**Hand-over after the customer visit: belt-driven linear slide, 300 mm stroke**

The customer sells automation parts from a catalogue to small machine shops and labs. Their buyers push trays, fixtures and small parts along a bench machine. Many have no compressed air, and they want a motor-driven slide that they can bolt down and look after themselves. The customer expects to sell 5,000 a year. It is a middle-priced product: price matters more than the last hundredth of a millimetre.

What it must do:
- Usable stroke 300 mm, with a settable hard end at each side for homing.
- Carry 11 kg level, its centre anywhere over the fixing threads. It never lifts.
- Top speed 1,000 mm/s, and 4 m/s² with the full load.
- Push 80 N at any speed, with short peaks of 120 N.
- Return to a position within 0.1 mm either way.

What it must fit:
- Buyers' fixtures use four M5 screws on a 52 x 50 mm pattern.
- It bolts down from above with M4 screws.
- Work surface at most 45 mm above the bed.
- At most 600 mm long without its lead, 70 mm wide and 145 mm high at the highest point.
- Under 3 kg.
- Buyers' round 4 mm position switches must fit along its sides.
- Supply is 24 V DC through a separate controller: 50 W running, 125 W for short peaks. No cable may travel with the load.

Where it works: dry rooms, 5 to 40 °C, with dust and small chips falling on it. No sealing class is asked for. Guide and belt must be replaceable with hand tools.

The designer's answer:

**What the load asks of the drive**

The payload weighs 108 N and the carriage about 2 N. On a plain guide with a friction of 0.2, that drags 22 N. The motor's rotor turns with the belt and counts as about 0.9 kg more (½ x 0.29 kg x 19² / 7.64²). Accelerating at 4 m/s² therefore takes (11 + 0.2 + 0.9) x 4 + 22 = 70 N, inside the 80 N rating. At that rate the table needs 125 mm to reach 1,000 mm/s and 125 mm to stop, so top speed is usable within 300 mm.

**Where the motor can go**

The belt stands on edge, its pulleys turn about upright axes, and the motor stands on top at one end. With level pulley axes the motor would lie across the slide, and a 76 mm long motor alone is wider than the 70 mm allowed. Upright, it takes height only at the end, where 145 mm is free, and the table stays at 40 mm.

The length adds up from the stroke. The carriage is 100 mm long and has 305 mm of travel between its stops, which gives a 424 mm body. The idler block adds 38 mm, the motor end block 16 mm and the mount 64 mm: 542 mm in all.

**A flat body with the belt inside**

One aluminium extrusion, 60 mm wide, is frame, guide and belt housing. Its bore is 30 x 22.8 mm, with a 12 mm slot in the roof. The table's keel passes through the slot and carries a steel yoke inside, which grips the belt's two ends. The free run passes 1.5 mm clear of its other leg.

At 5,000 a year an extrusion die is reasonable. It also gives T-slots for the stops, side grooves for 4 mm switches, and cores for the end screws at no extra operation.

**Plain pads or a ball guide**

A ball rail would run more easily, but it adds a bought rail and carriage and a machined seat. The load doesn't need it. Four acetal pads bear on about 1,400 mm² of the body's top, after slots and grease pockets, so 108 N gives 0.08 MPa. With the load 25 mm aside, its line still falls within the pads, which reach 27.9 mm from the middle.

Two acetal guide plates on the yoke run against the bore's sides with 0.06 mm of play each, and under its roof with 0.1 mm. Steel shims set both. The price is friction, some play, and fresh grease about every 1,000 km.

**Keeping chips out of the slot**

Bellows folded to a seventh of their length would add about 50 mm at each end and bring the slide to some 640 mm, over the limit. A stainless band, 24 mm wide and 0.15 mm thick, needs only a 10 mm cap at each end of the table. Magnet strips hold it on the body, a saddle lifts it 8 mm through the table, and the end caps' lips lay it down again. Its bends have a radius of 66 mm, so the stress is 193,000 x 0.15 / (2 x 66) = 220 MPa, one way and then the other at each pass, against a fatigue strength of about 500 MPa for full-hard 301 strip.

**Motor, pulley and the shaft between them**

A 16-tooth pulley at 3 mm pitch moves the table 48 mm a turn. Top speed is then 1,250 rpm. With a pitch radius of 7.64 mm, 80 N needs 0.61 N m and 120 N needs 0.92 N m. A NEMA 23 stepper with 1.9 N m of holding torque does this at low speed without a reducer. Its winding settles the pull at speed. Wound for 4.2 A, it would pull an estimated 88 N at 1,000 mm/s on 24 V, but 80 N of push, 22 N of friction under the load and 9 N of drag in the guides make 111 N. So it has two thirds of those turns and takes 6.3 A. Torque and heat stay the same, and the pull at top speed rises towards 88 x 3 / 2 = 132 N, of which the current's limit leaves about 128 N. The motor's cores have 0.5 mm² of copper, and the contacts in both plugs bear 8 A. The controller holds the pull to 120 N and the draw to 125 W. An encoder with 800 counts a turn would resolve 0.06 mm of travel.

The simple layout puts the pulley on the motor's 6.35 mm shaft. The motor's bearings would then carry the belt's pull, 2 x 100 = 200 N at rest, and taking the motor off would draw the pulley out of the belt. So the pulley has its own steel shaft in two ball bearings, a 686 below and a 6803 above, which share the pull almost equally. An Oldham coupling joins it to the motor and allows 0.4 mm of offset. The motor can come off and leave the pulley in the belt. Its screws also clamp the bearing plate, so the belt is slackened first.

**Belt and idler**

The belt is 9 mm wide with glass cords and may transmit 180 N, against a peak of 120 N. With the set tension, its tight run carries up to an estimated 210 N. Each end is held over six teeth. The idler runs on two 684 bearings in a forked holder. A bolt in the end face draws the holder outward, and a set screw locks it. At peak each bearing carries an estimated 160 N, against a static rating of 225 N.

**Processes at 5,000 a year**

- Both end blocks, the mount and the bearing plate are die-cast in A380, drafted, and milled where parts join, seat, slide or catch.
- The body, table, holder and belt stoppers are cut from profiles.
- Caps, pads, guide plates and covers are moulded.
- The yoke, shims and clamp plates are stamped.
- Shafts, bush and spacer are turned, and the pulleys are cut from toothed bar.
- The stops are milled from flat bar.

**Leads that stay still**

Motor and encoder are both fixed, so no cable moves. Ten cores run down behind the motor, under a tape, and past a wall that keeps them from the belt. They leave as two 5 mm cables through a rubber grommet, with a tie inside to take a pull.

**Assembly and service**

The idler, belt and carriage go into the body together from the idler's end, with the idler's end block behind them. The motor end block and mount follow, located by dowels. The drive shaft is lowered into the slack belt while the mount is open, then come the bearing plate, coupling and motor. The belt is tensioned and locked before the dust band covers the lock screw. Stops, encoder and cover come last.

For service, the dust band's end is freed to reach the lock screw, and the belt is slackened. The motor and the drive shaft with its plate then come off, which frees the belt. The carriage then comes out at the idler's end. The upper bearing is bonded into its plate and held between the shaft's head and the pulley, so plate, shaft and pulley are replaced with it.

**Check against the brief**

- Stroke 300 mm: met, 305 mm of travel between the stops, which can be set along their T-slots.
- 11 kg, centre over the threads: met for the load at rest. Over a corner thread nearly all of it rests on one pad, at about 108 / 350 = 0.31 MPa on average; wear to be tested. A load further out needs its own guide.
- 1,000 mm/s and 4 m/s²: met by calculation for a centred load, 70 N needed against the 116 N that the supply can feed at top speed. Off centre, the load presses the guide plates harder and adds friction: to be tested.
- 80 N at any speed: not shown yet, even for a push and a load in the middle. A push at the table's height, 26 mm above the belt, presses a pad down and the guide plates up, 90 mm apart, and drags 2 x 0.2 x 80 x 26 / 90 = 9 N. With 11 kg on the table, the belt must pull 80 + 22 + 9 = 111 N. At top speed the motor can pull an estimated 128 N, of which the supply's 125 W, less 9 W of motor loss, feed 116 N. The 5 N left there, and the 9 N left under the controller's limit at lower speeds, are less than the doubt in the friction, and the 9 W leave out the loss in the motor's iron. Both must be measured before release; if they take too much, limit and supply must rise or the speed under push must fall. A push or a load off the middle adds drag: to be tested.
- 120 N peak: missed. The belt pulls 120 N up to about 960 mm/s and less above that, where the supply sets the limit, and friction comes off it. With 11 kg on the table, 98 N is left, and the guides' drag, 9 N for every 80 N of push, brings that down to 98 x 80 / 89 = 88 N. The controller's limit must rise to 120 + 22 = 142 N and the guides' drag on top, with motor, belt tension and idler bearings worked out again. At top speed that takes at least 142 + 9 = 151 W, over the supply's 125 W: up to what speed are the peaks needed?
- Return within 0.1 mm: to be tested.
- M5 pattern, M4 fixing from above: met, with four M5 threads at 52 x 50 mm and six 4.5 mm holes down through the end blocks. The bed should be flat within 0.2 mm.
- Work surface: met, 40 mm of the 45 allowed.
- Envelope: met, about 545 mm over the tension bolt's head and the grommet, 62 mm wide, 128 mm high, against 600, 70 and 145 mm.
- Mass: met, about 2.5 kg against 3 kg.
- 4 mm switches: the grooves fit; sensing is to be tested.
- Supply: met for steady travel, missed for the 120 N peaks at top speed, to be tested for 80 N at top speed. Steady travel with 11 kg takes 22 W plus about 9 W of motor loss, which leaves 19 W of the 50 W for the iron's loss. Pushing 80 N at top speed with 11 kg on the table takes about 80 + 22 + 9 + 9 = 120 W with the guides' drag and the motor's loss, for less than 0.3 s a stroke; the iron's loss and the further drag of a push or a load off the middle must fit into the 5 W left.
- No moving cable: met.
- 5 to 40 °C: to be tested, at 5 °C for the grease's drag and at 40 °C for heat; the motor should run about 20 K above the room.
- Dust and chips: band fitted over the slot, to be tested. The pads' tracks beside it lie open, and chips can pass the 0.8 mm gap under the end caps: the caps need wipers there.
- Hand tools: met for taking out guide and belt. Refitting is to be tested, since the drive shaft goes back with its plate, which hides the belt's mesh.
- Price: not costed; it needs quotes for parts and tools at 5,000 a year, and a target from the customer.

The design has some weak spots. There is no brake, so the slide must stay level. The encoder is incremental, so it homes after every power-up. The stops have no bumpers: they suit homing at 48 mm/s, not the 6 J of a full-speed crash. That stays open until bumpers are added, for which the length limit leaves 55 mm. The table can pinch a hand against them, so the machine's builder must guard the stroke. Buyers bolt the slide down themselves, so a switch for that guard comes in the box, with a contact that the opening guard forces apart. It is wired to the controller's stop input. When it opens, the controller brakes the table, from top speed in 1 / 4 = 0.25 s, and a timed relay cuts the 24 V after 0.3 s, whether the table stands or not. Without a brake, a table that the controller fails to slow runs on after the cut. The guard must keep hands out of reach until the table stands in that case too; how long that takes is to be tested. Closing the guard doesn't start the table again.

For the customer: the model that follows is still laid out for the 120 N limit with its belt tension and idler bearings. That holds up its release; your answer on the peaks settles whether motor and supply must grow as well.

design.py (build123d, millimetres) builds the pieces and their assembly, and ends with product, the parts list, where each made piece names the folder of its shop programs. Its other words: bodies: what moves as one, the first standing still; joins: how the copies of a body hold; joints: a tree, each at 0 in the pose drawn; flexible: thin and springy; stops: copies that meet at the end of a range; couples: gears, screws, belts and cables; cables: drawn only; order: each copy with the way it comes from, and how far; show: about six seconds of the product at work; bends: pressed aside as the other moves; carries: the load of its use; yearly: how many are made in a year; spec: the ratings, loads, sizes and flows of such a product; drives: what moves each axis; tools: tool points with their payload. Part 1 of 2:

FILE: design.py
"""Low-profile belt-driven electric slide: size 32, 300 mm stroke, motor on top, two stroke adjusters."""

import functools
import math

from build123d import *


# ---------------------------------------------------------------- layout
WIDTH = 60
TABLE_Z = 40  # top of the table above the base
SEAT_Z = 28.5  # the dust band's seat; top of the blocks and of the mount's shoulder
BELT_Z = 14  # middle of the belt and of the guide plates
END_L = 38
BODY_L = 424
MOTOR_END_L = 16
BODY_END_X = END_L + BODY_L
MOUNT_X = BODY_END_X + MOTOR_END_L
MOUNT_FRONT, MOUNT_REAR = 31, 33  # from the motor's axis
MOTOR_X = MOUNT_X + MOUNT_FRONT
MOUNT_TOP, MOTOR_Z = 34, 38  # the bearing plate lies between the mount's top and the motor's face
IDLER_X = 29
TABLE_X = 398  # middle of the table, at home
STROKE = 300

# ---------------------------------------------------------------- threads and their holes
PITCH = {2.5: 0.45, 3: 0.5, 4: 0.7, 5: 0.8}
CORE = {2.5: 2.05, 3: 2.5, 4: 3.3, 5: 4.2}
CLEAR = {2.5: 2.9, 3: 3.4, 4: 4.5}
SUNK = {3: 6, 4: 7.5, 5: 9}  # counterbores for cap screws
CAP_HEAD = {3: (5.5, 2.5), 4: (7, 3)}  # diameter, key
BUTTON_HEAD = {2.5: (4.7, 1.4, 1.5), 3: (5.7, 1.65, 2)}  # diameter, height, key
DRAFT_OUT, DRAFT_IN, DRAFT_RESIN = 1, 2, 0.6  # walls lean to leave their dies
STOCK = 0.5  # on cast and sawn faces that are milled
LEAD_IN, REAM_STOCK, REAM_SHORT = 0.3, 0.2, 0.6
DISC_D = 20  # the disc cutters for the switch entries and the cover's catches

# ---------------------------------------------------------------- body
BODY_TOP = 27
BODY_EDGE = (1.8, 2)  # bevel of the top edges: across, down
SEAT_W = 26
SLOT_W = 12
BORE_W, BORE_FLOOR, BORE_H = 30, 2.4, 22.8  # the guide plates run on its sides and under its roof
STRIP_Y, STRIP_W, STRIP_H, STRIP_SUNK = 9, 3, 1.4, 1.65  # magnet strips
SUPPORT_GROOVE = (5.8, 3.6, 3)  # height of its middle, width, depth
SWITCH_GROOVE = (14.5, 3.4, 4.4, 2.8)  # for round 4 mm switches: height, mouth, diameter, depth of its middle
ENTRY_W, ENTRIES = 4.6, [(SWITCH_GROOVE[0], 26), (SUPPORT_GROOVE[0], 12)]  # the grooves widen at the motor's end, where a switch goes in from the side: height, length
TEE_Y, TEE_MOUTH, TEE_LIP, TEE_DEEP = 24.5, 3.4, 1.4, 5.2
NUT_AF, NUT_H = 5.5, 3  # the adjusters' slot nuts
VOID_Y, VOID_W, VOID_H = 20.1, 6.2, 11.4
PORT_Y, PORT_LOW, PORT_HIGH = 18.5, 5, 23.5
SCREW_PORTS = [(-PORT_Y, PORT_HIGH), (PORT_Y, PORT_LOW)]
DOWEL_PORTS = [(PORT_Y, PORT_HIGH), (-PORT_Y, PORT_LOW)]
PORT_THREAD = 14
DOWEL_D, DOWEL_TIGHT, DOWEL_FREE = 4, 3.97, 4.1
DOWEL_IN, DOWEL_SHORT, DOWEL_LONG = 4.5, 10, 24  # depth in the body, lengths

# ---------------------------------------------------------------- end blocks
BLOCK_R, BLOCK_EDGE = 2.5, 0.8
FOOT_Y, FOOT_SUNK_D = 24, 8  # holes for M4 screws into the machine's bed
END_FEET, MOTOR_END_FEET = (16, 29.5), (7,)
FOOT_SUNK = 2.5
FOOT_CORED = (4.2, 2.8)  # the pin's two ends, before drilling
HEAD_SUNK = 4.4  # the block screws' heads
POCKET_FLOOR = 3.5
POCKET, POCKET_R, ROOT_R = (23.6, 23.8), 2.5, 0.8  # the pulley holder's pocket at its mouth
BAYS, BAY_DEEP = [((10, 32.5), (14.2, 20.2)), ((7, 12.2), (16.4, 27.3)), ((19.8, 25.7), (16.4, 27.3))], 24.5  # cored from below: x and y at the mouth
LAND_W, LAND_R, LAND_PLAY, LAND_LEAD = 7, 5, (0.25, 0.15), 0.5  # four milled lands guide the pulley holder; its play sideways and in height
WINDOW = (22.2, 19)  # the belt's way through the motor end block
RECESS, RECESS_DEEP = (40, 10), 9.5  # its coring
PORT_CORED = (3.6, 2.5)  # the ports' pins, before drilling
BOLT_SEAT_D, BOLT_SEAT = 10, 0.6
LOCK_X = 13  # a set screw from above, under the band's end, locks the pulley holder once the belt is tensioned
CLAMP_Y, END_CLAMP_X, MOTOR_END_CLAMP_X = 14, 7, 8  # band stoppers' screws
CLAMP_THREAD = 5.4
CLAMP_L, CLAMP_W, CLAMP_T, CLAMP_R = 36, 8, 1.2, 2.5

# ---------------------------------------------------------------- motor mount and cover
MOUNT_W, MOUNT_R = 62, 5
MOUNT_FLOOR = 2.5
CHAMBER = (-24.5, 29, 27)  # front, rear and side walls at the rim, from the motor's axis
PAD_AT, PAD_CORED = 19.8, (6.4, 4.6)  # corner pads: inner faces, and the holes cored under their threads
RIB_X, RIB_Y, RIB_T = 9, 15.5, 2.4  # four ribs centre the bearing plate
BELT_NOTCH = (22.4, 6.5)  # width, floor
LEAD_NOTCH = (15, 17)  # width, floor
TIE_Y, TIE_SEAT, LANE_D = 15, 6, 8  # the mount's two screws, and the driver's way to them
BOSS_D, BOSS_TOP, BOSS_HOLE, SUPPORT_Z = 21, 6.8, 11, 1.5  # seat of the support bearing
REST_R, REST_Z = (9.3, 13.8), 9.2  # three ribs carry the slack belt's loop at the height of the teeth while the pulley goes in
FENCE_X, FENCE_W, FENCE_Z = 14.2, 18, 20.2  # a wall between the belt and the wires
SEAT_FREE, SEAT_BONDED, END_FLOAT = 0.01, 0.03, 0.2  # the lower outer ring is an H7 fit on its shoulder; the upper finds its height and is bonded
UPPER_Z, CARRIER_S, CARRIER_R = 21, 56, 4  # the upper bearing's underside; the bearing plate's flange
CARRIER_BOSS, CARRIER_BORE, CARRIER_SPIGOT = 30, 23, 38.17
PILOT_SEAT = (38.2, 2)  # NEMA 23 pilot
HOLE_PLUG_SEAT = (11.5, 2.5)
MOTOR_THREAD = 8.5
COVER_TOP, COVER_WALL, COVER_EDGE, COVER_PLAY = 128, 1.6, 4.4, 0.25
TAB_W, SLIT_H, SLIT_W = 27, 16, (1.4, 1)  # two slits in each side let the skirt spring over its spigot
BARB_L, BARB_H, BARB_Z, BARB_LEAN = 20, 0.3, (1.2, 2, 2.55), 15  # inside each tab; where its lead-in starts and ends and its catch begins; the catch leans just enough to strip off the core
CATCH_L, CATCH_Y, CATCH_Z, CATCH_W = 22, 28.8, 0.3, 2.5  # the barbs' grooves in the spigot: length, floor, height over the seat, width
TAB_SPRUNG = 0.2  # a ramp on the spigot keeps each tab bent out, so its barb always lies home
VENT_D = 5  # in the cover's top; air enters by the slits

# ---------------------------------------------------------------- motor and encoder
MOTOR_S, MOTOR_L, MOTOR_HOLES, MOTOR_CORNER = 56.4, 76, 47.14, 4  # NEMA 23
MOTOR_FRONT, MOTOR_REAR, MOTOR_HEAD_R = 5, 14, 4.8
PILOT_D, PILOT_H = 38.1, 1.6
SHAFT_D, SHAFT_L, SHAFT_FLAT, SHAFT_FLAT_L = 6.35, 9, 0.5, 7
ROTOR_D, REAR_SHAFT_D, REAR_SHAFT_L = 38, 8, 2.5
INLET, INLET_AT, INLET_WALL = (9, 8.4, 7.4), (14, -22.8), 0.9  # the motor's socket on its rear bell, 2 x 2 ways: size, place of its mouth
MOTOR_PLUG_L, LATCH_W, LATCH_X = 6, 3, -3.2
SENSE_D, SENSE_H, SENSE_IN = 6, 2.5, 1  # the encoder's magnet
BOARD_L, BOARD_W, BOARD_R, BOARD_T, BOARD_Z = 36, 30, 2, 1.6, 6.4  # its parts face the motor, BOARD_Z above it
BOARD_HOLE_Y, BOARD_HOLE_D = 11, 2.4
SOCKET = (7.5, 10.7, 4.3, 15.2)  # JST GH, 6 ways, with its plug: depth, width, height, middle from the axis
CAP_L, CAP_W, CAP_H, CAP_WALL = 42, 35, 10.8, 1.5  # it stays 1.6 clear of the cover
BOARD_BOSS_D, BOARD_HEAD_H = 4.4, 0.8  # the board lies on two bosses, whose pegs are heat-staked
CAP_SCREW_Y, CAP_EAR_D, CAP_EAR_T = 23, 8, 2
CAP_PEG = (20.25, 11, 1.5, 1.5)  # x, y, diameter, length

# ---------------------------------------------------------------- belt drive
TOOTH_PITCH, TEETH = 3, 16  # 3GT
LEAD = TOOTH_PITCH * TEETH  # travel for one turn of the motor
PITCH_R = LEAD / (2 * math.pi)
BELT_W, BELT_BACK, BELT_LAND = 9, 0.89, 0.38  # back and land from the pitch line
BELT_TOOTH = [(0.35, 1.14), (0.65, 0.94), (0.88, 0.55), (1.1, 0)]  # half a tooth: along, deep
BELT_GAP = 42  # between its ends
TIP_R = PITCH_R - BELT_LAND
GROOVE_DEEP, GROOVE_R, GROOVE_MOUTH = 1.28, 0.9, 2.3
FACE_W = 10.4
FLANGE_D, FLANGE_T, FLANGE_BORE, SPIGOT_D = 17.5, 1, 11.85, 11.8
STAKE_H, STAKE_W = 0.4, 0.3  # the spigot's end is staked over the flange
PULLEY_BORE, KNURL_D = 8, 8.03  # the motor pulley is pressed over a straight knurl on the drive shaft
STUB_D, STUB_L, JOURNAL_D = 6.004, 4.8, 17.006  # k5 fits in the drive shaft's two bearings
SHAFT_HEAD = (19, 0.8)  # diameter, height
COUPLING_D, COUPLING_SLOT = 20, (3.5, 3)  # an Oldham coupling lets the motor stand 0.4 off the drive shaft's axis; its slots' width and depth
WEB_T, WEB_HOLE, TENON = 1.6, 7.2, (15.4, 3.54, 2.7)  # its disc; the tenons are a light push fit, so it has no backlash
HUB_Z, HUB_H, SET_SCREW_Z, SET_SCREW_L = 28.8, 7.2, 33.7, 6
IDLER_BEARING = (4, 9, 4, 5.6)  # 684: bore, outside, width, inner ring
SUPPORT_BEARING = (6, 13, 5, 8.2)  # 686
UPPER_BEARING = (17, 26, 5, 19.9)  # 6803
SEAT_TIGHT = 0.01  # the idler's outer rings in their seats: an M7 fit
IDLER_WAIST, SPACER_D, SPACER_BORE, SPACER_END = 8, 7.6, 4.1, 0.6  # the waist keeps the spacer in line for the shaft
PIN_D, PIN_HEAD, PIN_HOLE, BUSH_BORE = 3.995, 5.6, 5.57, 4.03  # the shaft's head and the bush are pressed into the cheeks, and locate the inner rings
HOLDER_W, HOLDER_H, HOLDER_GAP = 20, 20, 14.6
HOLDER_BACK, HOLDER_ROOT, HOLDER_NOSE = -23, -9.5, 6  # from the idler's axis
TENSION_BOLT_L = 16  # it lets the idler back by 5 while the belt is fitted

# ---------------------------------------------------------------- carriage
TABLE_L, TABLE_UNDER = 80, 27.8
ARCH_W, ARCH_Z = 29, 29.2  # clears the band's seat
SKIRT_IN = 56  # the bearing pads lie between the table's skirts
SLIDE_PAD, SLIDE_GRID, SLIDE_LEAD = (38, 13.8), (41, 42), 0.8  # four pads carry the load on the body's top, at 0.08 MPa with 11 kg
SLIDE_PEG, SLIDE_HOLE = (3.1, 3), (3, 3.6)  # diameter and length
DIMPLE, DIMPLE_PITCH = (3, 0.5), 9  # grease pockets
CHANNEL_W, FLOOR_Z, FLOOR_L, WINDOW_R = 25.6, 32.5, 40, 3.2  # the band's channel
KEEL_W, KEEL_Z = 10.6, 24.8
SHIM_T, KEEL_SHIM_W = 0.3, 10  # shims are chosen in steps of 0.05: the keel's sets the table's lift, the guide plates' its side play
PLATE_SEEN, PLATE_W, PLATE_T, PLATE_Z = 37, 39, 1, 37.8
WORK_HOLES, WORK_THREAD = (52, 50), 8  # M5, for the load
SIDE_Z, SIDE_SUNK, SIDE_THREAD = 34, 1.5, 8  # M5, for a floating bracket
NOSE_L, NOSE_WALL, NOSE_Y, NOSE_SUNK, NOSE_THREAD = 10, 2, 24.5, 7, 6.3  # band holders
KEEL_SCREWS = [(x, 0) for x in (-13.5, -4.5, 4.5, 13.5)]
YOKE_T, YOKE_R, YOKE_IN = 2, 2, 10  # sheet, bend radius, inner faces from the middle
YOKE_WEB, YOKE_L, YOKE_H, YOKE_RELIEF = 36, 96, 20, (2.4, 4.5)
GRIP_X, GRIP_TEETH, GRIP_L, GRIP_T, GRIP_SCREW_Z, GRIP_HOLE = 30, 6, 18.8, 5.4, 6.4, 3.2  # belt stoppers
GUIDE_LIFT, GUIDE_PLAY = 0.1, 0.06  # under the bore's roof, and at each side
GUIDE_L, GUIDE_RIM, GUIDE_LEAD, GUIDE_POCKET = 101, 2.2, 0.8, (96.3, 20.1)  # a guide plate's rim goes round the yoke's leg
GUIDE_SHIM, HEAD_ROOM = (95.6, 19.6), 6.4  # it backs the whole plate; both clear the stoppers' screw heads
SWITCH_MAGNET, MAGNET_HOLE = (8, 2), 7.85  # it also holds plate and shim to the yoke while the carriage goes in
PEG_Y, PEG_D, PEG_HOLE, PEG_HEAD = 10.2, 2.3, 2.5, 4  # the saddle's pegs are heat-staked into countersinks under the table; the encoder cap's are alike
BAND_W, BAND_T, BAND_ENDS = 24, 0.15, (3, MOUNT_X - 3)
ARCH_R, ARCH_ANGLE, ARCH_FLAT, ARCH_CROWN = 66, 19.5, 2, 0.4  # the band's wave inside the table
ARCH_RISE = (2 * ARCH_R + BAND_T) * (1 - math.cos(math.radians(ARCH_ANGLE))) + ARCH_FLAT * math.sin(math.radians(ARCH_ANGLE))
ARCH_HALF = (2 * ARCH_R + BAND_T) * math.sin(math.radians(ARCH_ANGLE)) + ARCH_FLAT * math.cos(math.radians(ARCH_ANGLE)) + ARCH_CROWN / 2

# ---------------------------------------------------------------- stroke adjusters
STOP_AHEAD, STOP_BEHIND, STOP_FOOT = 7, 4, 2.8  # faces and the foot's front, from the screws
STOP_TOP, STOP_END, STOP_UNDER, STOP_SUNK = 36, 32.5, 29, 2
STOP_CROWN, STOP_SPAN, STOP_W = 33, 28, 59
STOP_X = (END_L + 3, BODY_END_X - 5)
NOSE_X = TABLE_L / 2 + NOSE_L
TRAVEL = (STOP_X[0] + STOP_BEHIND + NOSE_X - TABLE_X, STOP_X[1] - STOP_AHEAD - NOSE_X - TABLE_X)

# ---------------------------------------------------------------- lead
LEAD_Z, SHEATH_D, SHEATH_BORE, SHEATH_Y = 22, 5, 3.2, 2.55  # two cables, whose sheaths are extruded tight on their cores
SHEATH_X, SHEATH_L = MOTOR_X + 21.5, 70
SQUEEZE, GROMMET_FLANGE = 0.3, 2  # the grommet's squeeze, and its flange inside the mount
STRAP_W, STRAP_T, STRAP_HEAD = 2.5, 1, (4.7, 3.6, 5)  # cable ties; the head's width, height and length
BOOT_X, BOOT_NECK, BOOT_CONE, BOOT_BOX, BOOT_WALL = 578, 19, 22, 33, 1.3
BOOT_W, BOOT_H, BOOT_R = 22, 20, 2.5
PLUG_L, PLUG_BACK, PIN_PITCH = 26, 3, 3  # 2 x 5 ways
PLUG_X = BOOT_X + BOOT_NECK + BOOT_CONE + BOOT_BOX - PLUG_BACK - PLUG_L
MOTOR_WIRE, SIGNAL_WIRE = 1.3, 1
WIRE_GAP, WIRE_ROOM = 0.1, 1.6  # side by side behind the motor
TAPE_Z, TAPE_H, TAPE_T, TAPE_Y = 9, 50, 0.2, (7, 9, 18)  # it holds the wires flat on the motor's back

UP = (Align.CENTER, Align.CENTER, Align.MIN)
DOWN = (Align.CENTER, Align.CENTER, Align.MAX)
SIDES = (1, -1)


def slope(angle):
    return math.tan(math.radians(angle))


def across(x, y=0, z=0, way=1):
    """A place whose z axis points along the body."""
    return Location((x, y, z), (0, 90 * way, 0))


def sideways(x, y, z, way=1):
    """A place whose z axis points across the body."""
    return Location((x, y, z), (-90 * way, 0, 0))


def tapered(plane, at, size, radius, depth, angle, root=0):
    """A drafted block with round corners, largest at the plane if the angle is positive; root rounds its far edges."""
    with BuildPart() as block:
        with BuildSketch(plane):
            with Locations(at):
                RectangleRounded(*size, radius)
        extrude(amount=depth, taper=angle)
        if root:
            fillet(block.faces().sort_by(Axis(plane.origin, plane.z_dir * depth))[-1].edges(), root)
    return block.part


def turned(profile):
    """A solid of revolution about z, from (radius, z) corners."""
    with BuildPart() as part:
        with BuildSketch(Plane.XZ):
            Polygon(*profile, align=None)
        revolve(axis=Axis.Z)
    return part.part


def bore(d, deep):
    """A blind hole under z = 0, with a lead-in."""
    return turned([(0, 0), (0, -deep), (d / 2, -deep), (d / 2, -LEAD_IN), (d / 2 + LEAD_IN, 0)])


def reamed(d, deep):
    """A blind reamed hole under z = 0, and the drilled hole that goes on beneath it."""
    drill = round(d - REAM_STOCK, 1) / 2
    return turned([(0, 0), (0, -deep - REAM_SHORT), (drill, -deep - REAM_SHORT), (drill, -deep), (d / 2, -deep), (d / 2, -LEAD_IN), (d / 2 + LEAD_IN, 0)])


def core_depth(d, deep):
    return deep + 1.5 * PITCH[d] + 0.1


def tapped(d, deep):
    """A blind thread under z = 0, and the core hole that goes on beneath it."""
    core = core_depth(d, deep)
    return turned([(0, 0), (0, -core), (CORE[d] / 2, -core), (CORE[d] / 2, -deep), (d / 2, -deep), (d / 2, 0)])


# ================================================================ body
def body_section():
    """The extrusion, across y and up z, with the four ports at their core size."""
    with BuildSketch() as section:
        Polygon((0, 0), (WIDTH / 2, 0), (WIDTH / 2, BODY_TOP - BODY_EDGE[1]), (WIDTH / 2 - BODY_EDGE[0], BODY_TOP), (SEAT_W / 2 + 0.5, BODY_TOP), (SEAT_W / 2, SEAT_Z), (0, SEAT_Z), align=None)
        fillet(section.vertices().group_by(Axis.Y)[0].sort_by(Axis.X)[-1], 0.6)
        with Locations((0, BORE_FLOOR)):
            Rectangle(BORE_W, BORE_H, align=(Align.CENTER, Align.MIN), mode=Mode.SUBTRACT)
            Rectangle(SLOT_W, SEAT_Z, align=(Align.CENTER, Align.MIN), mode=Mode.SUBTRACT)
        with Locations((STRIP_Y, SEAT_Z)):
            Rectangle(STRIP_W + 0.4, 2 * STRIP_SUNK, mode=Mode.SUBTRACT)
        with Locations((WIDTH / 2, SUPPORT_GROOVE[0])):
            RectangleRounded(2 * SUPPORT_GROOVE[2], SUPPORT_GROOVE[1], 0.5, mode=Mode.SUBTRACT)
        with Locations((WIDTH / 2 - SWITCH_GROOVE[3], SWITCH_GROOVE[0])):
            Circle(SWITCH_GROOVE[2] / 2, mode=Mode.SUBTRACT)
            Rectangle(2 * SWITCH_GROOVE[3], SWITCH_GROOVE[1], align=(Align.MIN, Align.CENTER), mode=Mode.SUBTRACT)
        with Locations((TEE_Y, BODY_TOP)):  # T-slot for the adjusters' nuts
            RectangleRounded(TEE_MOUTH, 2 * TEE_DEEP, 0.6, mode=Mode.SUBTRACT)
            with Locations((0, -TEE_LIP)):
                Rectangle(NUT_AF + 0.4, NUT_H + 0.4, align=(Align.CENTER, Align.MAX), mode=Mode.SUBTRACT)
        with Locations((VOID_Y, (PORT_LOW + PORT_HIGH) / 2)):
            RectangleRounded(VOID_W, VOID_H, 1.5, mode=Mode.SUBTRACT)
        with Locations((PORT_Y, PORT_LOW), (PORT_Y, PORT_HIGH)):
            Circle(CORE[4] / 2, mode=Mode.SUBTRACT)
        mirror(about=Plane.YZ)
    return section.sketch


ENTRY_Y = WIDTH / 2 - SWITCH_GROOVE[3]


def make_body():
    with BuildPart() as body:
        extrude(Plane.YZ * body_section(), amount=BODY_L, dir=(1, 0, 0))
        for x, way in ((0, -1), (BODY_L, 1)):
            with Locations(*[across(x, y, z, way) for y, z in SCREW_PORTS]):
                Cylinder(2, PORT_THREAD, align=DOWN, mode=Mode.SUBTRACT)
            with Locations(*[across(x, y, z, way) for y, z in DOWEL_PORTS]):
                add(reamed(DOWEL_TIGHT, DOWEL_IN + 0.5), mode=Mode.SUBTRACT)
        for z, long in ENTRIES:
            with BuildSketch(Plane.XY.offset(z)):
                with Locations(*[(BODY_L, side * (ENTRY_Y + DISC_D / 2)) for side in SIDES]):
                    SlotCenterToCenter(2 * long, DISC_D)
            extrude(amount=ENTRY_W / 2, both=True, mode=Mode.SUBTRACT)
    return body.part


def make_magnet_strip():
    with BuildPart() as strip:
        Box(BODY_L - 1, STRIP_W, STRIP_H, align=UP)
    return strip.part


def make_slot_nut():
    with BuildPart() as nut:
        Box(NUT_AF, NUT_AF, NUT_H, align=DOWN)
        Hole(1.5)
    return nut.part


# ================================================================ end blocks
END_MOUTH = END_L + 2 * STOCK  # where the slides enter the castings
MOTOR_END_MOUTH = -2 * STOCK
LANDS = (HOLDER_W + 2 * LAND_PLAY[0], HOLDER_H + 2 * LAND_PLAY[1])


def feet(places):
    return [(x, side * FOOT_Y, SEAT_Z) for x in places for side in SIDES]


def foot_pin():
    """The die's pin for a fixing hole and its counterbore."""
    rim = FOOT_SUNK_D / 2
    return turned([(0, 0), (0, -SEAT_Z), (FOOT_CORED[1] / 2, -SEAT_Z), (FOOT_CORED[0] / 2, -FOOT_SUNK), (rim - 0.15, -FOOT_SUNK), (rim + 0.15, 0)])


@functools.cache
def end_block_pocket():
    """The pocket for the pulley holder, with stock on its four lands."""
    mouth, deep = Plane.YZ.offset(END_MOUTH), POCKET_FLOOR - END_MOUTH
    with BuildPart() as pocket:
        add(tapered(mouth, (0, BELT_Z), POCKET, POCKET_R, deep, 1.7, ROOT_R))
        for side in SIDES:
            add(tapered(mouth, (0, BELT_Z + side * (HOLDER_H / 2 + 2.8)), (LAND_W, 6), 0.5, deep, -1.7), mode=Mode.SUBTRACT)
            add(tapered(mouth, (side * (HOLDER_W / 2 + 2.9), BELT_Z), (6, LAND_W), 0.5, deep, -1.7), mode=Mode.SUBTRACT)
    return pocket.part


@functools.cache
def end_block_bays():
    with BuildPart() as bays:
        for (x0, x1), (y0, y1) in BAYS:
            add(tapered(Plane.XY, ((x0 + x1) / 2, (y0 + y1) / 2), (x1 - x0, y1 - y0), 2, BAY_DEEP, DRAFT_IN))
        fillet(bays.faces().sort_by(Axis.Z)[-1].edges(), ROOT_R)
        mirror(about=Plane.XZ)
    return bays.part


@functools.cache
def end_block_casting():
    with BuildPart() as block:
        with BuildSketch() as plan:
            Rectangle(END_MOUTH, WIDTH, align=(Align.MIN, Align.CENTER))
            fillet(plan.vertices().group_by(Axis.X)[0], BLOCK_R)
        extrude(amount=SEAT_Z, taper=DRAFT_OUT)
        fillet(block.faces().sort_by(Axis.Z)[-1].edges().sort_by(Axis.X)[:-1], BLOCK_EDGE)
        add(end_block_pocket(), mode=Mode.SUBTRACT)
        add(end_block_bays(), mode=Mode.SUBTRACT)
        with Locations(*feet(END_FEET)):
            add(foot_pin(), mode=Mode.SUBTRACT)
    return block.part


def make_end_block():
    with BuildPart() as block:
        add(end_block_casting())
        split(bisect_by=Plane.YZ.offset(END_L), keep=Keep.BOTTOM)
        with BuildSketch(Plane.YZ.offset(POCKET_FLOOR + STOCK)):  # the lands, and their lead-in
            with Locations((0, BELT_Z)):
                RectangleRounded(*LANDS, LAND_R)
        extrude(amount=END_L, mode=Mode.SUBTRACT)
        add(tapered(Plane.YZ.offset(END_L), (0, BELT_Z), [size + 2 * LAND_LEAD for size in LANDS], LAND_R + LAND_LEAD, -LAND_LEAD, 45), mode=Mode.SUBTRACT)
        with Locations(*[across(0, y, z, -1) for y, z in SCREW_PORTS]):
            CounterBoreHole(CLEAR[4] / 2, SUNK[4] / 2, HEAD_SUNK, END_L)
        with Locations(across(0, 0, BELT_Z, -1)):
            CounterBoreHole(CLEAR[4] / 2, BOLT_SEAT_D / 2, BOLT_SEAT, POCKET_FLOOR + 1)
        with Locations(*[across(END_L, y, z) for y, z in DOWEL_PORTS]):
            add(reamed(DOWEL_FREE, DOWEL_SHORT - DOWEL_IN + 0.5), mode=Mode.SUBTRACT)
        with Locations(*feet(END_FEET)):
            Hole(CLEAR[4] / 2)
        with Locations(*[(END_CLAMP_X, side * CLAMP_Y, SEAT_Z) for side in SIDES]):
            add(tapped(2.5, CLAMP_THREAD), mode=Mode.SUBTRACT)
        with Locations((LOCK_X, 0, BELT_Z)):
            Cylinder(1.5, SEAT_Z, align=UP, mode=Mode.SUBTRACT)
    return block.part


@functools.cache
def motor_end_block_pocket():
    """What the slide forms: the belt's window, a recess across it, and the four ports."""
    mouth, through = Plane.YZ.offset(MOTOR_END_MOUTH), MOTOR_END_L - 2 * MOTOR_END_MOUTH
    with BuildPart() as pocket:
        add(tapered(mouth, (0, BELT_Z), WINDOW, POCKET_R, through, 2.4))
        add(tapered(mouth, (0, BELT_Z), RECESS, POCKET_R, RECESS_DEEP - MOTOR_END_MOUTH, 3.2, ROOT_R))
        with Locations(*[across(MOTOR_END_MOUTH, y, z) for y, z in SCREW_PORTS + DOWEL_PORTS]):
            Cone(PORT_CORED[0] / 2, PORT_CORED[1] / 2, through, align=UP)
    return pocket.part


@functools.cache
def motor_end_block_casting():
    with BuildPart() as block:
        with BuildSketch():
            with Locations((MOTOR_END_L / 2, 0)):
                Rectangle(MOTOR_END_L - 2 * MOTOR_END_MOUTH, WIDTH)
        extrude(amount=SEAT_Z, taper=DRAFT_OUT)
        fillet(block.faces().sort_by(Axis.Z)[-1].edges().filter_by(Axis.X), BLOCK_EDGE)
        add(motor_end_block_pocket(), mode=Mode.SUBTRACT)
        with Locations(*feet(MOTOR_END_FEET)):
            add(foot_pin(), mode=Mode.SUBTRACT)
    return block.part


def make_motor_end_block():
    with BuildPart() as block:
        add(motor_end_block_casting())
        split(bisect_by=Plane.YZ, keep=Keep.TOP)
        split(bisect_by=Plane.YZ.offset(MOTOR_END_L), keep=Keep.BOTTOM)
        with Locations(*[across(MOTOR_END_L, y, z) for y, z in SCREW_PORTS]):
            CounterBoreHole(CLEAR[4] / 2, SUNK[4] / 2, HEAD_SUNK)
        with Locations(*[across(0, y, z, -1) for y, z in DOWEL_PORTS]):
            add(bore(DOWEL_FREE, MOTOR_END_L), mode=Mode.SUBTRACT)
        with Locations(*[across(MOTOR_END_L, side * TIE_Y, BELT_Z) for side in SIDES]):
            Hole(2)
        with Locations(*feet(MOTOR_END_FEET)):
            Hole(CLEAR[4] / 2)
        with Locations(*[(MOTOR_END_CLAMP_X, side * CLAMP_Y, SEAT_Z) for side in SIDES]):
            add(tapped(2.5, CLAMP_THREAD), mode=Mode.SUBTRACT)
    return block.part


def make_band_stopper():
    with BuildPart() as plate:
        with BuildSketch():
            RectangleRounded(CLAMP_W, CLAMP_L, CLAMP_R)
            with GridLocations(0, 2 * CLAMP_Y, 1, 2):
                Circle(CLEAR[2.5] / 2, mode=Mode.SUBTRACT)
        extrude(amount=CLAMP_T)
    return plate.part


def make_stroke_adjuster():
    """Its origin lies on the body's top face, between its two screws."""
    with BuildPart() as stop:
        with BuildSketch(Plane.YZ.offset(-STOP_AHEAD)):
            Rectangle(STOP_W, STOP_END - BODY_TOP, align=(Align.CENTER, Align.MIN))
            with Locations((0, STOP_END - BODY_TOP)):
                Trapezoid(STOP_CROWN + 2 * (STOP_TOP - STOP_END), STOP_TOP - STOP_END, 45, align=(Align.CENTER, Align.MIN))
            Rectangle(STOP_SPAN, STOP_UNDER - BODY_TOP, align=(Align.CENTER, Align.MIN), mode=Mode.SUBTRACT)
        extrude(amount=STOP_AHEAD + STOP_BEHIND)
        with Locations((-STOP_FOOT, 0, 0)):  # the front reaches out over the end block
            Box(STOP_AHEAD, WIDTH, STOP_UNDER - BODY_TOP, align=(Align.MAX, Align.CENTER, Align.MIN), mode=Mode.SUBTRACT)
        with Locations(*[(0, side * TEE_Y, STOP_END - BODY_TOP) for side in SIDES]):
            CounterBoreHole(CLEAR[3] / 2, SUNK[3] / 2, STOP_SUNK)
    return stop.part


# ================================================================ motor mount, cover, encoder
MOUNT_MID = (MOUNT_REAR - MOUNT_FRONT) / 2
MOUNT_L = MOUNT_FRONT + MOUNT_REAR
RIM_Z = MOUNT_TOP + STOCK
RIM_IN, COVER_IN = COVER_WALL + COVER_PLAY, MOUNT_W / 2 - COVER_WALL
MOTOR_CORNERS = [(sx * MOTOR_HOLES / 2, sy * MOTOR_HOLES / 2) for sx in SIDES for sy in SIDES]


def mount_notches():
    """The belt's way in and the grommet's seat."""
    rim = Plane.XY.offset(RIM_Z)
    return [tapered(rim, (x, 0), (18, wide), 2, floor - RIM_Z, DRAFT_IN, ROOT_R) for x, (wide, floor) in ((-MOUNT_FRONT, BELT_NOTCH), (MOUNT_REAR, LEAD_NOTCH))]


def mount_chamber():
    """The room for pulley and wires."""
    front, rear, side = CHAMBER
    seat, boss = SUPPORT_BEARING[1] / 2 - STOCK, BOSS_D / 2
    with BuildPart() as room:
        with BuildSketch(Plane.XY.offset(RIM_Z)) as plan:
            with Locations(((front + rear) / 2, 0)):
                Rectangle(rear - front, 2 * side)
            with GridLocations(2 * (PAD_AT + 8), 2 * (PAD_AT + 8), 2, 2):
                RectangleRounded(16, 16, 2.5, mode=Mode.SUBTRACT)
            with GridLocations(2 * RIB_X, 2 * (RIB_Y + 8), 2, 2):
                RectangleRounded(RIB_T, 16, 0.8, mode=Mode.SUBTRACT)
            along, over = plan.vertices().group_by(Axis.X), plan.vertices().group_by(Axis.Y)
            fillet(along[0] + along[-1] + over[0] + over[-1], 2)
        extrude(amount=MOUNT_FLOOR - RIM_Z, taper=DRAFT_IN)
        add(turned([(0, BOSS_TOP), (0, MOUNT_FLOOR), (boss + 0.4, MOUNT_FLOOR), (boss, BOSS_TOP)]), mode=Mode.SUBTRACT)
        add(tapered(Plane.XY.offset(FENCE_Z), (FENCE_X, 0), (RIB_T, FENCE_W), 0.8, -FENCE_Z, -DRAFT_IN), mode=Mode.SUBTRACT)
        fillet(room.faces().sort_by(Axis.Z)[0].edges(), 0.6)
        rest = tapered(Plane.XY.offset(REST_Z), (sum(REST_R) / 2, 0), (REST_R[1] - REST_R[0], RIB_T), 0.8, -REST_Z, -DRAFT_IN)
        with PolarLocations(0, 3, -90, 270):
            add(rest, mode=Mode.SUBTRACT)
        add(turned([(0, BOSS_TOP), (0, 0), (BOSS_HOLE / 2 - 0.15, 0), (BOSS_HOLE / 2, SUPPORT_Z), (seat, BOSS_TOP)]))
    return room.part


@functools.cache
def motor_mount_casting():
    with BuildPart() as mount:
        with BuildSketch(Plane.XY.offset(SEAT_Z)) as plan:
            with Locations((MOUNT_MID - STOCK, 0)):
                Rectangle(MOUNT_L + 2 * STOCK, MOUNT_W)
            fillet(plan.vertices().group_by(Axis.X)[-1], MOUNT_R)
        extrude(amount=-SEAT_Z, taper=DRAFT_OUT)
        add(tapered(Plane.XY.offset(SEAT_Z), (MOUNT_MID, 0), (MOUNT_L - 2 * RIM_IN, MOUNT_W - 2 * RIM_IN), MOUNT_R - RIM_IN, RIM_Z - SEAT_Z, DRAFT_OUT))  # the cover's spigot
        ramp, knee = COVER_IN + TAB_SPRUNG, SEAT_Z + CATCH_Z + CATCH_W + STOCK
        with BuildSketch(Plane.YZ.offset(MOUNT_MID)):
            Polygon((0, SEAT_Z), (ramp + (knee - SEAT_Z) * slope(DRAFT_OUT), SEAT_Z), (ramp, knee), (CATCH_Y, RIM_Z), (0, RIM_Z), align=None)
            mirror(about=Plane.YZ)
        extrude(amount=CATCH_L / 2, both=True)
        add([mount_chamber(), *mount_notches()], mode=Mode.SUBTRACT)
        with BuildPart(mode=Mode.SUBTRACT) as pins:
            with Locations(*MOTOR_CORNERS):
                Cone(PAD_CORED[0] / 2, PAD_CORED[1] / 2, MOUNT_TOP - MOTOR_THREAD, align=UP)
            fillet(pins.edges().group_by(Axis.Z)[-1], ROOT_R)
    return mount.part


def make_motor_mount():
    with BuildPart() as mount:
        add(motor_mount_casting())
        split(bisect_by=Plane.XY.offset(MOUNT_TOP), keep=Keep.BOTTOM)
        split(bisect_by=Plane.YZ.offset(-MOUNT_FRONT), keep=Keep.TOP)
        with Locations((0, 0, MOUNT_TOP)):
            add(bore(*PILOT_SEAT), mode=Mode.SUBTRACT)
            with Locations(*MOTOR_CORNERS):
                Hole(2)
        with Locations((0, 0, BOSS_TOP)):
            add(bore(SUPPORT_BEARING[1] + SEAT_FREE, BOSS_TOP - SUPPORT_Z), mode=Mode.SUBTRACT)
        with BuildSketch(Plane.XY.offset(SEAT_Z + CATCH_Z)):
            with Locations(*[(MOUNT_MID, side * (CATCH_Y + DISC_D / 2)) for side in SIDES]):
                SlotCenterToCenter(CATCH_L, DISC_D)
        extrude(amount=CATCH_W, mode=Mode.SUBTRACT)
        with Locations(*[across(MOUNT_REAR, side * TIE_Y, BELT_Z) for side in SIDES]):
            CounterBoreHole(CLEAR[4] / 2, LANE_D / 2, MOUNT_L - TIE_SEAT)
            Hole(HOLE_PLUG_SEAT[0] / 2, HOLE_PLUG_SEAT[1])
        with Locations(*[across(-MOUNT_FRONT, y, z, -1) for y, z in DOWEL_PORTS]):
            add(reamed(DOWEL_FREE, DOWEL_LONG - DOWEL_IN - MOTOR_END_L + 0.5), mode=Mode.SUBTRACT)
    return mount.part


UPPER_SEAT = (UPPER_BEARING[1] + SEAT_BONDED, UPPER_BEARING[2] + END_FLOAT)
LIP_TOP = UPPER_Z + UPPER_SEAT[1]


def bearing_plate_room():
    """What the die's two pins take out of the bearing plate, above and below the lip that ends the bearing's seat."""
    top, floor, lip = MOTOR_Z + STOCK, MOTOR_Z - PILOT_SEAT[1] + STOCK, CARRIER_BORE / 2
    pilot, seat = PILOT_SEAT[0] / 2 - STOCK, UPPER_SEAT[0] / 2 - STOCK
    with BuildPart() as above:
        add(turned([(0, top), (0, LIP_TOP - STOCK), (lip, LIP_TOP - STOCK), (lip + 0.4, floor), (pilot - 0.1, floor), (pilot, top)]))
        fillet(above.edges().filter_by_position(Axis.Z, floor - 0.01, floor + 0.01), ROOT_R)
    below = turned([(0, LIP_TOP - STOCK), (0, UPPER_Z), (seat + 0.1, UPPER_Z), (seat - 0.1, LIP_TOP - STOCK)])
    return above.part, below


@functools.cache
def bearing_plate_casting():
    boss, spigot, under, step = CARRIER_BOSS / 2, CARRIER_SPIGOT / 2 + STOCK, MOUNT_TOP - STOCK, MOUNT_TOP - PILOT_SEAT[1] + LEAD_IN
    with BuildPart() as plate:
        add(tapered(Plane.XY.offset(MOTOR_Z + STOCK), (0, 0), (CARRIER_S, CARRIER_S), CARRIER_R, under - MOTOR_Z - STOCK, DRAFT_IN))
        add(turned([(0, under), (0, UPPER_Z), (boss, UPPER_Z), (boss + 0.4, step), (spigot - 0.1, step), (spigot, under)]))
        fillet(plate.edges().filter_by_position(Axis.Z, step - 0.01, step + 0.01).sort_by(SortBy.RADIUS)[0], ROOT_R)
        add(bearing_plate_room(), mode=Mode.SUBTRACT)
    return plate.part


def make_bearing_plate():
    """It holds the drive shaft's upper bearing, so that the belt doesn't pull on the motor, and shuts the coupling in."""
    with BuildPart() as plate:
        add(bearing_plate_casting())
        split(bisect_by=Plane.XY.offset(MOTOR_Z), keep=Keep.BOTTOM)
        with BuildSketch(Plane.XY.offset(MOUNT_TOP)):
            Circle(CARRIER_S)
            Circle(CARRIER_SPIGOT / 2, mode=Mode.SUBTRACT)
        extrude(amount=-PILOT_SEAT[1], mode=Mode.SUBTRACT)
        with Locations(Location((0, 0, UPPER_Z), (180, 0, 0))):
            add(bore(*UPPER_SEAT), mode=Mode.SUBTRACT)
        with Locations((0, 0, MOTOR_Z)):
            add(bore(*PILOT_SEAT), mode=Mode.SUBTRACT)
            with Locations(*MOTOR_CORNERS):
                Hole(CLEAR[4] / 2)
    return plate.part


COVER_H = COVER_TOP - SEAT_Z


def cover_body(wall):
    """The cover's outside, or, with its wall, the room in it."""
    with BuildPart() as shape:
        add(tapered(Plane.XY, (0, 0), (MOUNT_L - 2 * wall, MOUNT_W - 2 * wall), MOUNT_R + 0.6 - wall, COVER_H - wall, DRAFT_RESIN))
        fillet(shape.faces().sort_by(Axis.Z)[-1].edges(), COVER_EDGE - wall)
    return shape.part


def cover_slits():
    with BuildPart() as slits:
        with BuildSketch(Plane.XZ):
            with GridLocations(TAB_W, 0, 2, 1):
                Polygon((-SLIT_W[0] / 2, 0), (SLIT_W[0] / 2, 0), (SLIT_W[1] / 2, SLIT_H), (-SLIT_W[1] / 2, SLIT_H), align=None)
        extrude(amount=MOUNT_W, both=True)
    return slits.part


def make_motor_cover():
    with BuildPart() as cover:
        add(cover_body(0))
        add(cover_body(COVER_WALL), mode=Mode.SUBTRACT)
        add(cover_slits(), mode=Mode.SUBTRACT)
        start, tip, catch = BARB_Z
        with BuildSketch(Plane.YZ):
            Polygon((COVER_IN, start), (COVER_IN, catch + BARB_H * slope(BARB_LEAN)), (COVER_IN - BARB_H, catch), (COVER_IN - BARB_H, tip), align=None)
            mirror(about=Plane.YZ)
        extrude(amount=BARB_L / 2, both=True)
        Hole(VENT_D / 2)
    return cover.part


def motor_length(z, tall):
    """A length of the motor's body, with room in its corners for the screws."""
    with BuildPart() as block:
        with BuildSketch(Plane.XY.offset(z)) as plan:
            Rectangle(MOTOR_S, MOTOR_S)
            chamfer(plan.vertices(), MOTOR_CORNER)
            with PolarLocations(MOTOR_HOLES / math.sqrt(2) + 5, 4, 45):
                SlotCenterToCenter(10, 2 * MOTOR_HEAD_R, mode=Mode.SUBTRACT)
        extrude(amount=tall)
    return block.part


def make_motor_case():
    """Both end bells; the face lies on z = 0 and the shaft points down."""
    with BuildPart() as case:
        Box(MOTOR_S, MOTOR_S, MOTOR_FRONT, align=UP)
        chamfer(case.edges().filter_by(Axis.Z), MOTOR_CORNER)
        Cylinder(PILOT_D / 2, PILOT_H, align=DOWN)
        with Locations(*MOTOR_CORNERS):
            Cylinder(2.55, MOTOR_FRONT, align=UP, mode=Mode.SUBTRACT)
        Cylinder(SHAFT_D / 2 + 0.05, 2 * MOTOR_FRONT, mode=Mode.SUBTRACT)
        add(motor_length(MOTOR_L - MOTOR_REAR, MOTOR_REAR))
        with Locations((0, 0, MOTOR_L)):
            Cylinder(REAR_SHAFT_D / 2 + 0.05, MOTOR_REAR, align=DOWN, mode=Mode.SUBTRACT)
            with GridLocations(0, 2 * CAP_SCREW_Y, 1, 2):
                Cylinder(1.5, 6, align=DOWN, mode=Mode.SUBTRACT)
            with Locations(*[(side * CAP_PEG[0], side * CAP_PEG[1]) for side in SIDES]):
                Cylinder(CAP_PEG[2] / 2 + 0.05, CAP_PEG[3] + 0.5, align=DOWN, mode=Mode.SUBTRACT)
    return case.part


def make_motor_stator():
    with BuildPart() as stator:
        add(motor_length(MOTOR_FRONT, MOTOR_L - MOTOR_FRONT - MOTOR_REAR))
        Cylinder(ROTOR_D / 2 + 0.2, MOTOR_L, align=UP, mode=Mode.SUBTRACT)
    return stator.part


def make_motor_rotor():
    r, rear, top = SHAFT_D / 2, REAR_SHAFT_D / 2, MOTOR_L + REAR_SHAFT_L
    low, high = MOTOR_FRONT + 0.2, MOTOR_L - MOTOR_REAR - 0.2
    with BuildPart() as rotor:
        add(turned([(0, -SHAFT_L), (r - 0.4, -SHAFT_L), (r, 0.4 - SHAFT_L), (r, low), (ROTOR_D / 2, low), (ROTOR_D / 2, high), (rear, high), (rear, top), (0, top)]))
        with Locations((r - SHAFT_FLAT, 0, -SHAFT_L)):
            Box(r, SHAFT_D, SHAFT_FLAT_L, align=(Align.MIN, Align.CENTER, Align.MIN), mode=Mode.SUBTRACT)
        with Locations((0, 0, top)):
            Cylinder(SENSE_D / 2 + 0.03, SENSE_IN, align=DOWN, mode=Mode.SUBTRACT)
    return rotor.part


def inlet_section(play):
    """The keyed opening of the motor's socket, or, with play, the plug's nose."""
    with BuildSketch() as section:
        with Locations((0, INLET[2] / 2)):
            Rectangle(*[size - 2 * (INLET_WALL + play) for size in INLET[1:]])
        chamfer(section.vertices().group_by(Axis.Y)[0], 1.2)
    return section.sketch


def make_motor_socket():
    """It stands on z = 0, and its mouth lies on x = 0."""
    with BuildPart() as socket:
        Box(*INLET, align=(Align.MAX, Align.CENTER, Align.MIN))
        extrude(Plane.YZ * inlet_section(0), amount=INLET[0] - 2, dir=(-1, 0, 0), mode=Mode.SUBTRACT)
        with BuildSketch(Plane.XZ):  # the latch's ramp
            with Locations((LATCH_X, INLET[2])):
                Polygon((0, 0), (1.8, 0), (0.3, 0.7), (0, 0.7), align=None)
        extrude(amount=LATCH_W / 2, both=True)
    return socket.part


def make_motor_plug():
    """It has the origin of its socket."""
    with BuildPart() as plug:
        with Locations((0, 0, INLET[2])):
            Box(MOTOR_PLUG_L, INLET[1], INLET[2] - 0.2, align=(Align.MIN, Align.CENTER, Align.MAX))
        extrude(Plane.YZ * inlet_section(0.05), amount=INLET[0] - 2.2, dir=(-1, 0, 0))
        with BuildSketch(Plane.XZ):  # latch
            with Locations((LATCH_X, INLET[2])):
                Polygon((7.5, 0), (7.5, 1.7), (-2, 1.7), (-2, 0.9), (-0.5, 0.1), (-0.05, 0.1), (-0.05, 0.9), (6, 0.9), (6, 0), align=None)
        extrude(amount=LATCH_W / 2, both=True)
    return plug.part


def make_encoder_board():
    with BuildPart() as board:
        with BuildSketch():
            RectangleRounded(BOARD_L, BOARD_W, BOARD_R)
            with GridLocations(0, 2 * BOARD_HOLE_Y, 1, 2):
                Circle(BOARD_HOLE_D / 2, mode=Mode.SUBTRACT)
        extrude(amount=BOARD_T)
    return board.part


def make_encoder_socket():
    """It hangs under the board, from z = 0."""
    with BuildPart() as socket:
        Box(*SOCKET[:3], align=DOWN)
        with Locations((SOCKET[0] / 2 - 2, 0, -SOCKET[2])):  # latch
            Box(4, 4, 0.6, align=DOWN)
    return socket.part


def cap_body(wall):
    with BuildPart() as shape:
        add(tapered(Plane.XY, (0, 0), (CAP_L - 2 * wall, CAP_W - 2 * wall), 4 - wall, CAP_H - wall, 1))
        fillet(shape.faces().sort_by(Axis.Z)[-1].edges(), 2.3 - wall)
    return shape.part


def cap_notch():
    """The wires' way out of the encoder cap."""
    return tapered(Plane.XY, (CAP_L / 2, 0), (8, SOCKET[1] + 1.5), 0.5, BOARD_Z, 3)


def make_encoder_cap(staked=True):
    seat, boss, peg, head = BOARD_Z + BOARD_T, BOARD_BOSS_D / 2, PEG_D / 2, PEG_HEAD / 2
    tip = BOARD_Z - BOARD_HEAD_H * (1 if staked else (head / peg) ** 2)
    end = [(head, tip), (head, BOARD_Z), (peg, BOARD_Z)] if staked else [(peg - 0.3, tip), (peg, tip + 0.3)]
    with BuildPart() as cap:
        add(cap_body(0))
        add(tapered(Plane.XY, (0, 0), (CAP_EAR_D, 2 * CAP_SCREW_Y + CAP_EAR_D), CAP_EAR_D / 2 - 0.5, CAP_EAR_T, 1))
        add(cap_body(CAP_WALL), mode=Mode.SUBTRACT)
        add(cap_notch(), mode=Mode.SUBTRACT)
        with GridLocations(0, 2 * CAP_SCREW_Y, 1, 2):
            Cylinder(CLEAR[3] / 2, CAP_EAR_T, align=UP, mode=Mode.SUBTRACT)
        with GridLocations(0, 2 * BOARD_HOLE_Y, 1, 2):
            add(turned([(0, tip), *end, (peg, seat), (boss, seat), (boss + 0.1, CAP_H - CAP_WALL), (0, CAP_H - CAP_WALL)]))
        with Locations(*[(side * CAP_PEG[0], side * CAP_PEG[1], 0) for side in SIDES]):
            Cylinder(CAP_PEG[2] / 2, CAP_PEG[3], align=DOWN)
    return cap.part


# ================================================================ belt drive
def groove():
    """One tooth's groove; its mouth lies on x = 0 and it sinks toward -x."""
    middle = GROOVE_R - GROOVE_DEEP
    flank = (middle - GROOVE_R * math.sin(math.radians(20)), GROOVE_R * math.cos(math.radians(20)))
    with BuildSketch() as shape:
        with BuildLine():
            Polyline(flank, (0, GROOVE_MOUTH / 2), (0.2, GROOVE_MOUTH / 2), (0.2, -GROOVE_MOUTH / 2), (0, -GROOVE_MOUTH / 2), (flank[0], -flank[1]))
            ThreePointArc((flank[0], -flank[1]), (-GROOVE_DEEP, 0), flank)
        make_face()
    return shape.sketch


def pulley_section():
    with BuildSketch() as section:
        Circle(TIP_R)
        with PolarLocations(TIP_R, TEETH, 180 / TEETH):
            add(groove(), mode=Mode.SUBTRACT)
    return section.sketch


FLANGE_OUT = FACE_W / 2 + FLANGE_T
SPIGOT_END = FLANGE_OUT + STAKE_H
SPACER_L = 2 * (SPIGOT_END - IDLER_BEARING[2])
STUB_TOP = SUPPORT_Z + SUPPORT_BEARING[2]
JOURNAL_TOP = UPPER_Z + UPPER_BEARING[2]
SHAFT_TOP = JOURNAL_TOP + SHAFT_HEAD[1]


def pulley_wheel(staked):
    """The teeth and both flange seats, as turned or with their rims staked over the flanges."""
    r, lip = SPIGOT_D / 2, FLANGE_OUT + STAKE_H / 2
    rim = [(r, FLANGE_OUT), (r + STAKE_W, FLANGE_OUT), (r + STAKE_W, lip), (r - STAKE_W, lip), (r - STAKE_W, SPIGOT_END)] if staked else [(r, SPIGOT_END - 0.15), (r - 0.15, SPIGOT_END)]
    with BuildPart() as wheel:
        extrude(pulley_section(), amount=FACE_W / 2)
        add(turned([(0, 0), (r, 0), *rim, (0, SPIGOT_END)]))
        mirror(about=Plane.XY)
    return wheel.part

def make_motor_pulley(staked=True):
    """Its origin lies in the middle of its teeth."""
    with BuildPart() as pulley:
        add(pulley_wheel(staked))
        with Locations((0, 0, SPIGOT_END)):
            add(bore(PULLEY_BORE, 2 * SPIGOT_END), mode=Mode.SUBTRACT)
    return pulley.part


def drive_shaft_outline():
    """(radius, z) from the stub's end up: support bearing, pulley, upper bearing, head."""
    steps = [(STUB_D / 2, STUB_TOP - STUB_L, STUB_TOP), (KNURL_D / 2, STUB_TOP, BELT_Z + SPIGOT_END), (JOURNAL_D / 2, BELT_Z + SPIGOT_END, JOURNAL_TOP)]
    corners = [corner for r, low, high in steps for corner in ((r - LEAD_IN, low), (r, low + LEAD_IN), (r, high))]
    return corners + [(SHAFT_HEAD[0] / 2, JOURNAL_TOP), (SHAFT_HEAD[0] / 2, SHAFT_TOP)]


def make_drive_shaft():
    """Its head is one half of the coupling; z = 0 lies on the base."""
    with BuildPart() as shaft:
        add(turned([(0, STUB_TOP - STUB_L), *drive_shaft_outline(), (0, SHAFT_TOP)]))
        with Locations((0, 0, SHAFT_TOP)):
            Box(COUPLING_D, *COUPLING_SLOT, align=DOWN, mode=Mode.SUBTRACT)
    return shaft.part


def make_coupling_disc():
    """It lies on the drive shaft's head at z = 0, either way up."""
    with BuildPart() as disc:
        Cylinder(COUPLING_D / 2, WEB_T, align=UP)
        Box(*TENON, align=DOWN)
        with Locations((0, 0, WEB_T)):
            Box(*TENON, rotation=(0, 0, 90), align=UP)
        tips = disc.faces().sort_by(Axis.Z)
        chamfer(tips[0].edges() + tips[-1].edges(), 0.4)
        Hole(WEB_HOLE / 2)
    return disc.part


def make_coupling_hub():
    """Its slotted face lies on z = 0, and its set screws stand at 45 degrees to the slot."""
    with BuildPart() as hub:
        Cylinder(COUPLING_D / 2, HUB_H, align=UP)
        chamfer(hub.edges().filter_by(GeomType.CIRCLE), 0.4)
        with Locations((0, 0, HUB_H)):
            add(bore(SHAFT_D, HUB_H), mode=Mode.SUBTRACT)
        Box(COUPLING_SLOT[0], 2 * COUPLING_D, COUPLING_SLOT[1], align=UP, mode=Mode.SUBTRACT)
        with PolarLocations(0, 2, 45, 180):
            with Locations(across(0, 0, SET_SCREW_Z - HUB_Z)):
                Cylinder(1.5, COUPLING_D, align=UP, mode=Mode.SUBTRACT)
    return hub.part


def make_idler_pulley(staked=True):
    with BuildPart() as pulley:
        add(pulley_wheel(staked))
        Hole(IDLER_WAIST / 2)
        with Locations(Location((0, 0, SPIGOT_END)), Location((0, 0, -SPIGOT_END), (180, 0, 0))):
            add(bore(IDLER_BEARING[1] - SEAT_TIGHT, IDLER_BEARING[2]), mode=Mode.SUBTRACT)
    return pulley.part


def make_ring(inside, outside, tall):
    with BuildPart() as ring:
        Cylinder(outside / 2, tall, align=UP)
        Hole(inside / 2)
    return ring.part


def make_pulley_flange():
    return make_ring(FLANGE_BORE, FLANGE_D, FLANGE_T)


BUSH_L = HOLDER_H / 2 - SPIGOT_END


def make_holder_bush():
    with BuildPart() as bush:
        Cylinder(PIN_HEAD / 2, BUSH_L, align=UP)
        with Locations((0, 0, BUSH_L)):
            add(bore(BUSH_BORE, BUSH_L), mode=Mode.SUBTRACT)
        chamfer(bush.edges().filter_by(GeomType.CIRCLE).group_by(SortBy.RADIUS)[-1].sort_by(Axis.Z)[-1], 0.15)
    return bush.part


def make_bearing_spacer():
    """Its ends touch the inner rings only."""
    with BuildPart() as spacer:
        Cylinder(IDLER_BEARING[3] / 2, SPACER_L)
        Cylinder(SPACER_D / 2, SPACER_L - 2 * SPACER_END)
        Hole(SPACER_BORE / 2)
    return spacer.part


def make_inner_ring(bearing):
    return make_ring(bearing[0], bearing[3], bearing[2])


def make_outer_ring(bearing):
    with BuildPart() as ring:
        add(make_ring(bearing[3] + 0.4, bearing[1], bearing[2]))
        chamfer(ring.edges().filter_by(GeomType.CIRCLE).group_by(SortBy.RADIUS)[-1], 0.15)
    return ring.part


PIN_END = HOLDER_H / 2 - 0.2


def make_pulley_shaft():
    """It is pressed in until its head meets the upper inner ring."""
    r, head = PIN_D / 2, PIN_HEAD / 2
    return turned([(0, -PIN_END), (r - 0.5, -PIN_END), (r, 0.5 - PIN_END), (r, SPIGOT_END), (head - LEAD_IN, SPIGOT_END), (head, SPIGOT_END + LEAD_IN), (head, PIN_END), (0, PIN_END)])


def holder_section():
    """The fork, along x and up z, about the idler's middle."""
    with BuildSketch() as section:
        with Locations(((HOLDER_BACK + HOLDER_NOSE) / 2, 0)):
            Rectangle(HOLDER_NOSE - HOLDER_BACK, HOLDER_H)
        with Locations((HOLDER_ROOT, 0)):
            RectangleRounded(HOLDER_H, HOLDER_GAP, 0.6, align=(Align.MIN, Align.CENTER), mode=Mode.SUBTRACT)
        ends = section.vertices().group_by(Axis.X)
        chamfer(ends[0] + ends[-1], 0.6)
    return section.sketch


def make_pulley_holder():
    with BuildPart() as holder:
        extrude(Plane.XZ * holder_section(), amount=HOLDER_W / 2, both=True)
        with Locations((0, 0, HOLDER_H / 2)):
            add(bore(PIN_HOLE, HOLDER_H), mode=Mode.SUBTRACT)
        with Locations(across(HOLDER_BACK)):
            Cylinder(2, HOLDER_ROOT - HOLDER_BACK, align=UP, mode=Mode.SUBTRACT)
    return holder.part


def belt_point(s, out):
    """The point s along the loop from the idler's far side, and out beyond the pitch line. The near run leans out to the yoke's leg."""
    span, half, middle = MOTOR_X - IDLER_X, LEAD / 2, TABLE_X - IDLER_X
    s %= 2 * (span + half)
    if s <= span:
        return s, PITCH_R + out
    if s < span + half:
        turn = (s - span) / PITCH_R
        return span + (PITCH_R + out) * math.sin(turn), (PITCH_R + out) * math.cos(turn)
    if s <= 2 * span + half:
        x, held = 2 * span + half - s, GRIP_X + GRIP_L / 2
        share = min(1, x / (middle - held), (span - x) / (span - middle - held))
        return x, -PITCH_R - out - share * (YOKE_IN - BELT_BACK - PITCH_R)
    turn = (s - 2 * span - half) / PITCH_R
    return -(PITCH_R + out) * math.sin(turn), -(PITCH_R + out) * math.cos(turn)


def make_belt():
    """Its origin lies in the idler's middle; its two ends lie in the yoke."""
    span, half, held = MOTOR_X - IDLER_X, LEAD / 2, GRIP_X + GRIP_L / 2
    loop = 2 * (span + half)
    yoke = 2 * span + half - (TABLE_X - IDLER_X)
    first, last = yoke + BELT_GAP / 2 - loop, yoke - BELT_GAP / 2
    tooth = [(-u, deep) for u, deep in BELT_TOOTH[::-1]] + BELT_TOOTH
    teeth = [belt_point(first + (k + 0.5) * TOOTH_PITCH + u, -BELT_LAND - deep) for k in range(round((last - first) / TOOTH_PITCH)) for u, deep in tooth]
    back = lambda *places: [belt_point(s, BELT_BACK) for s in places]
    inside = Wire.make_polygon([*back(yoke + held, first), belt_point(first, -BELT_LAND), *teeth, belt_point(last, -BELT_LAND), *back(last, yoke - held)], close=False)
    with BuildLine() as outside:
        Line(*back(yoke - held, span + half))
        ThreePointArc(*back(span + half, span + half / 2, span))
        Line(*back(span, 0))
        ThreePointArc(*back(0, -half / 2, -half))
        Line(*back(-half, yoke + held))
    with BuildPart() as belt:
        extrude(Pos(0, 0, -BELT_W / 2) * Face(Wire([*inside.edges(), *outside.edges()])), amount=BELT_W, dir=(0, 0, 1), clean=False)
    return belt.part
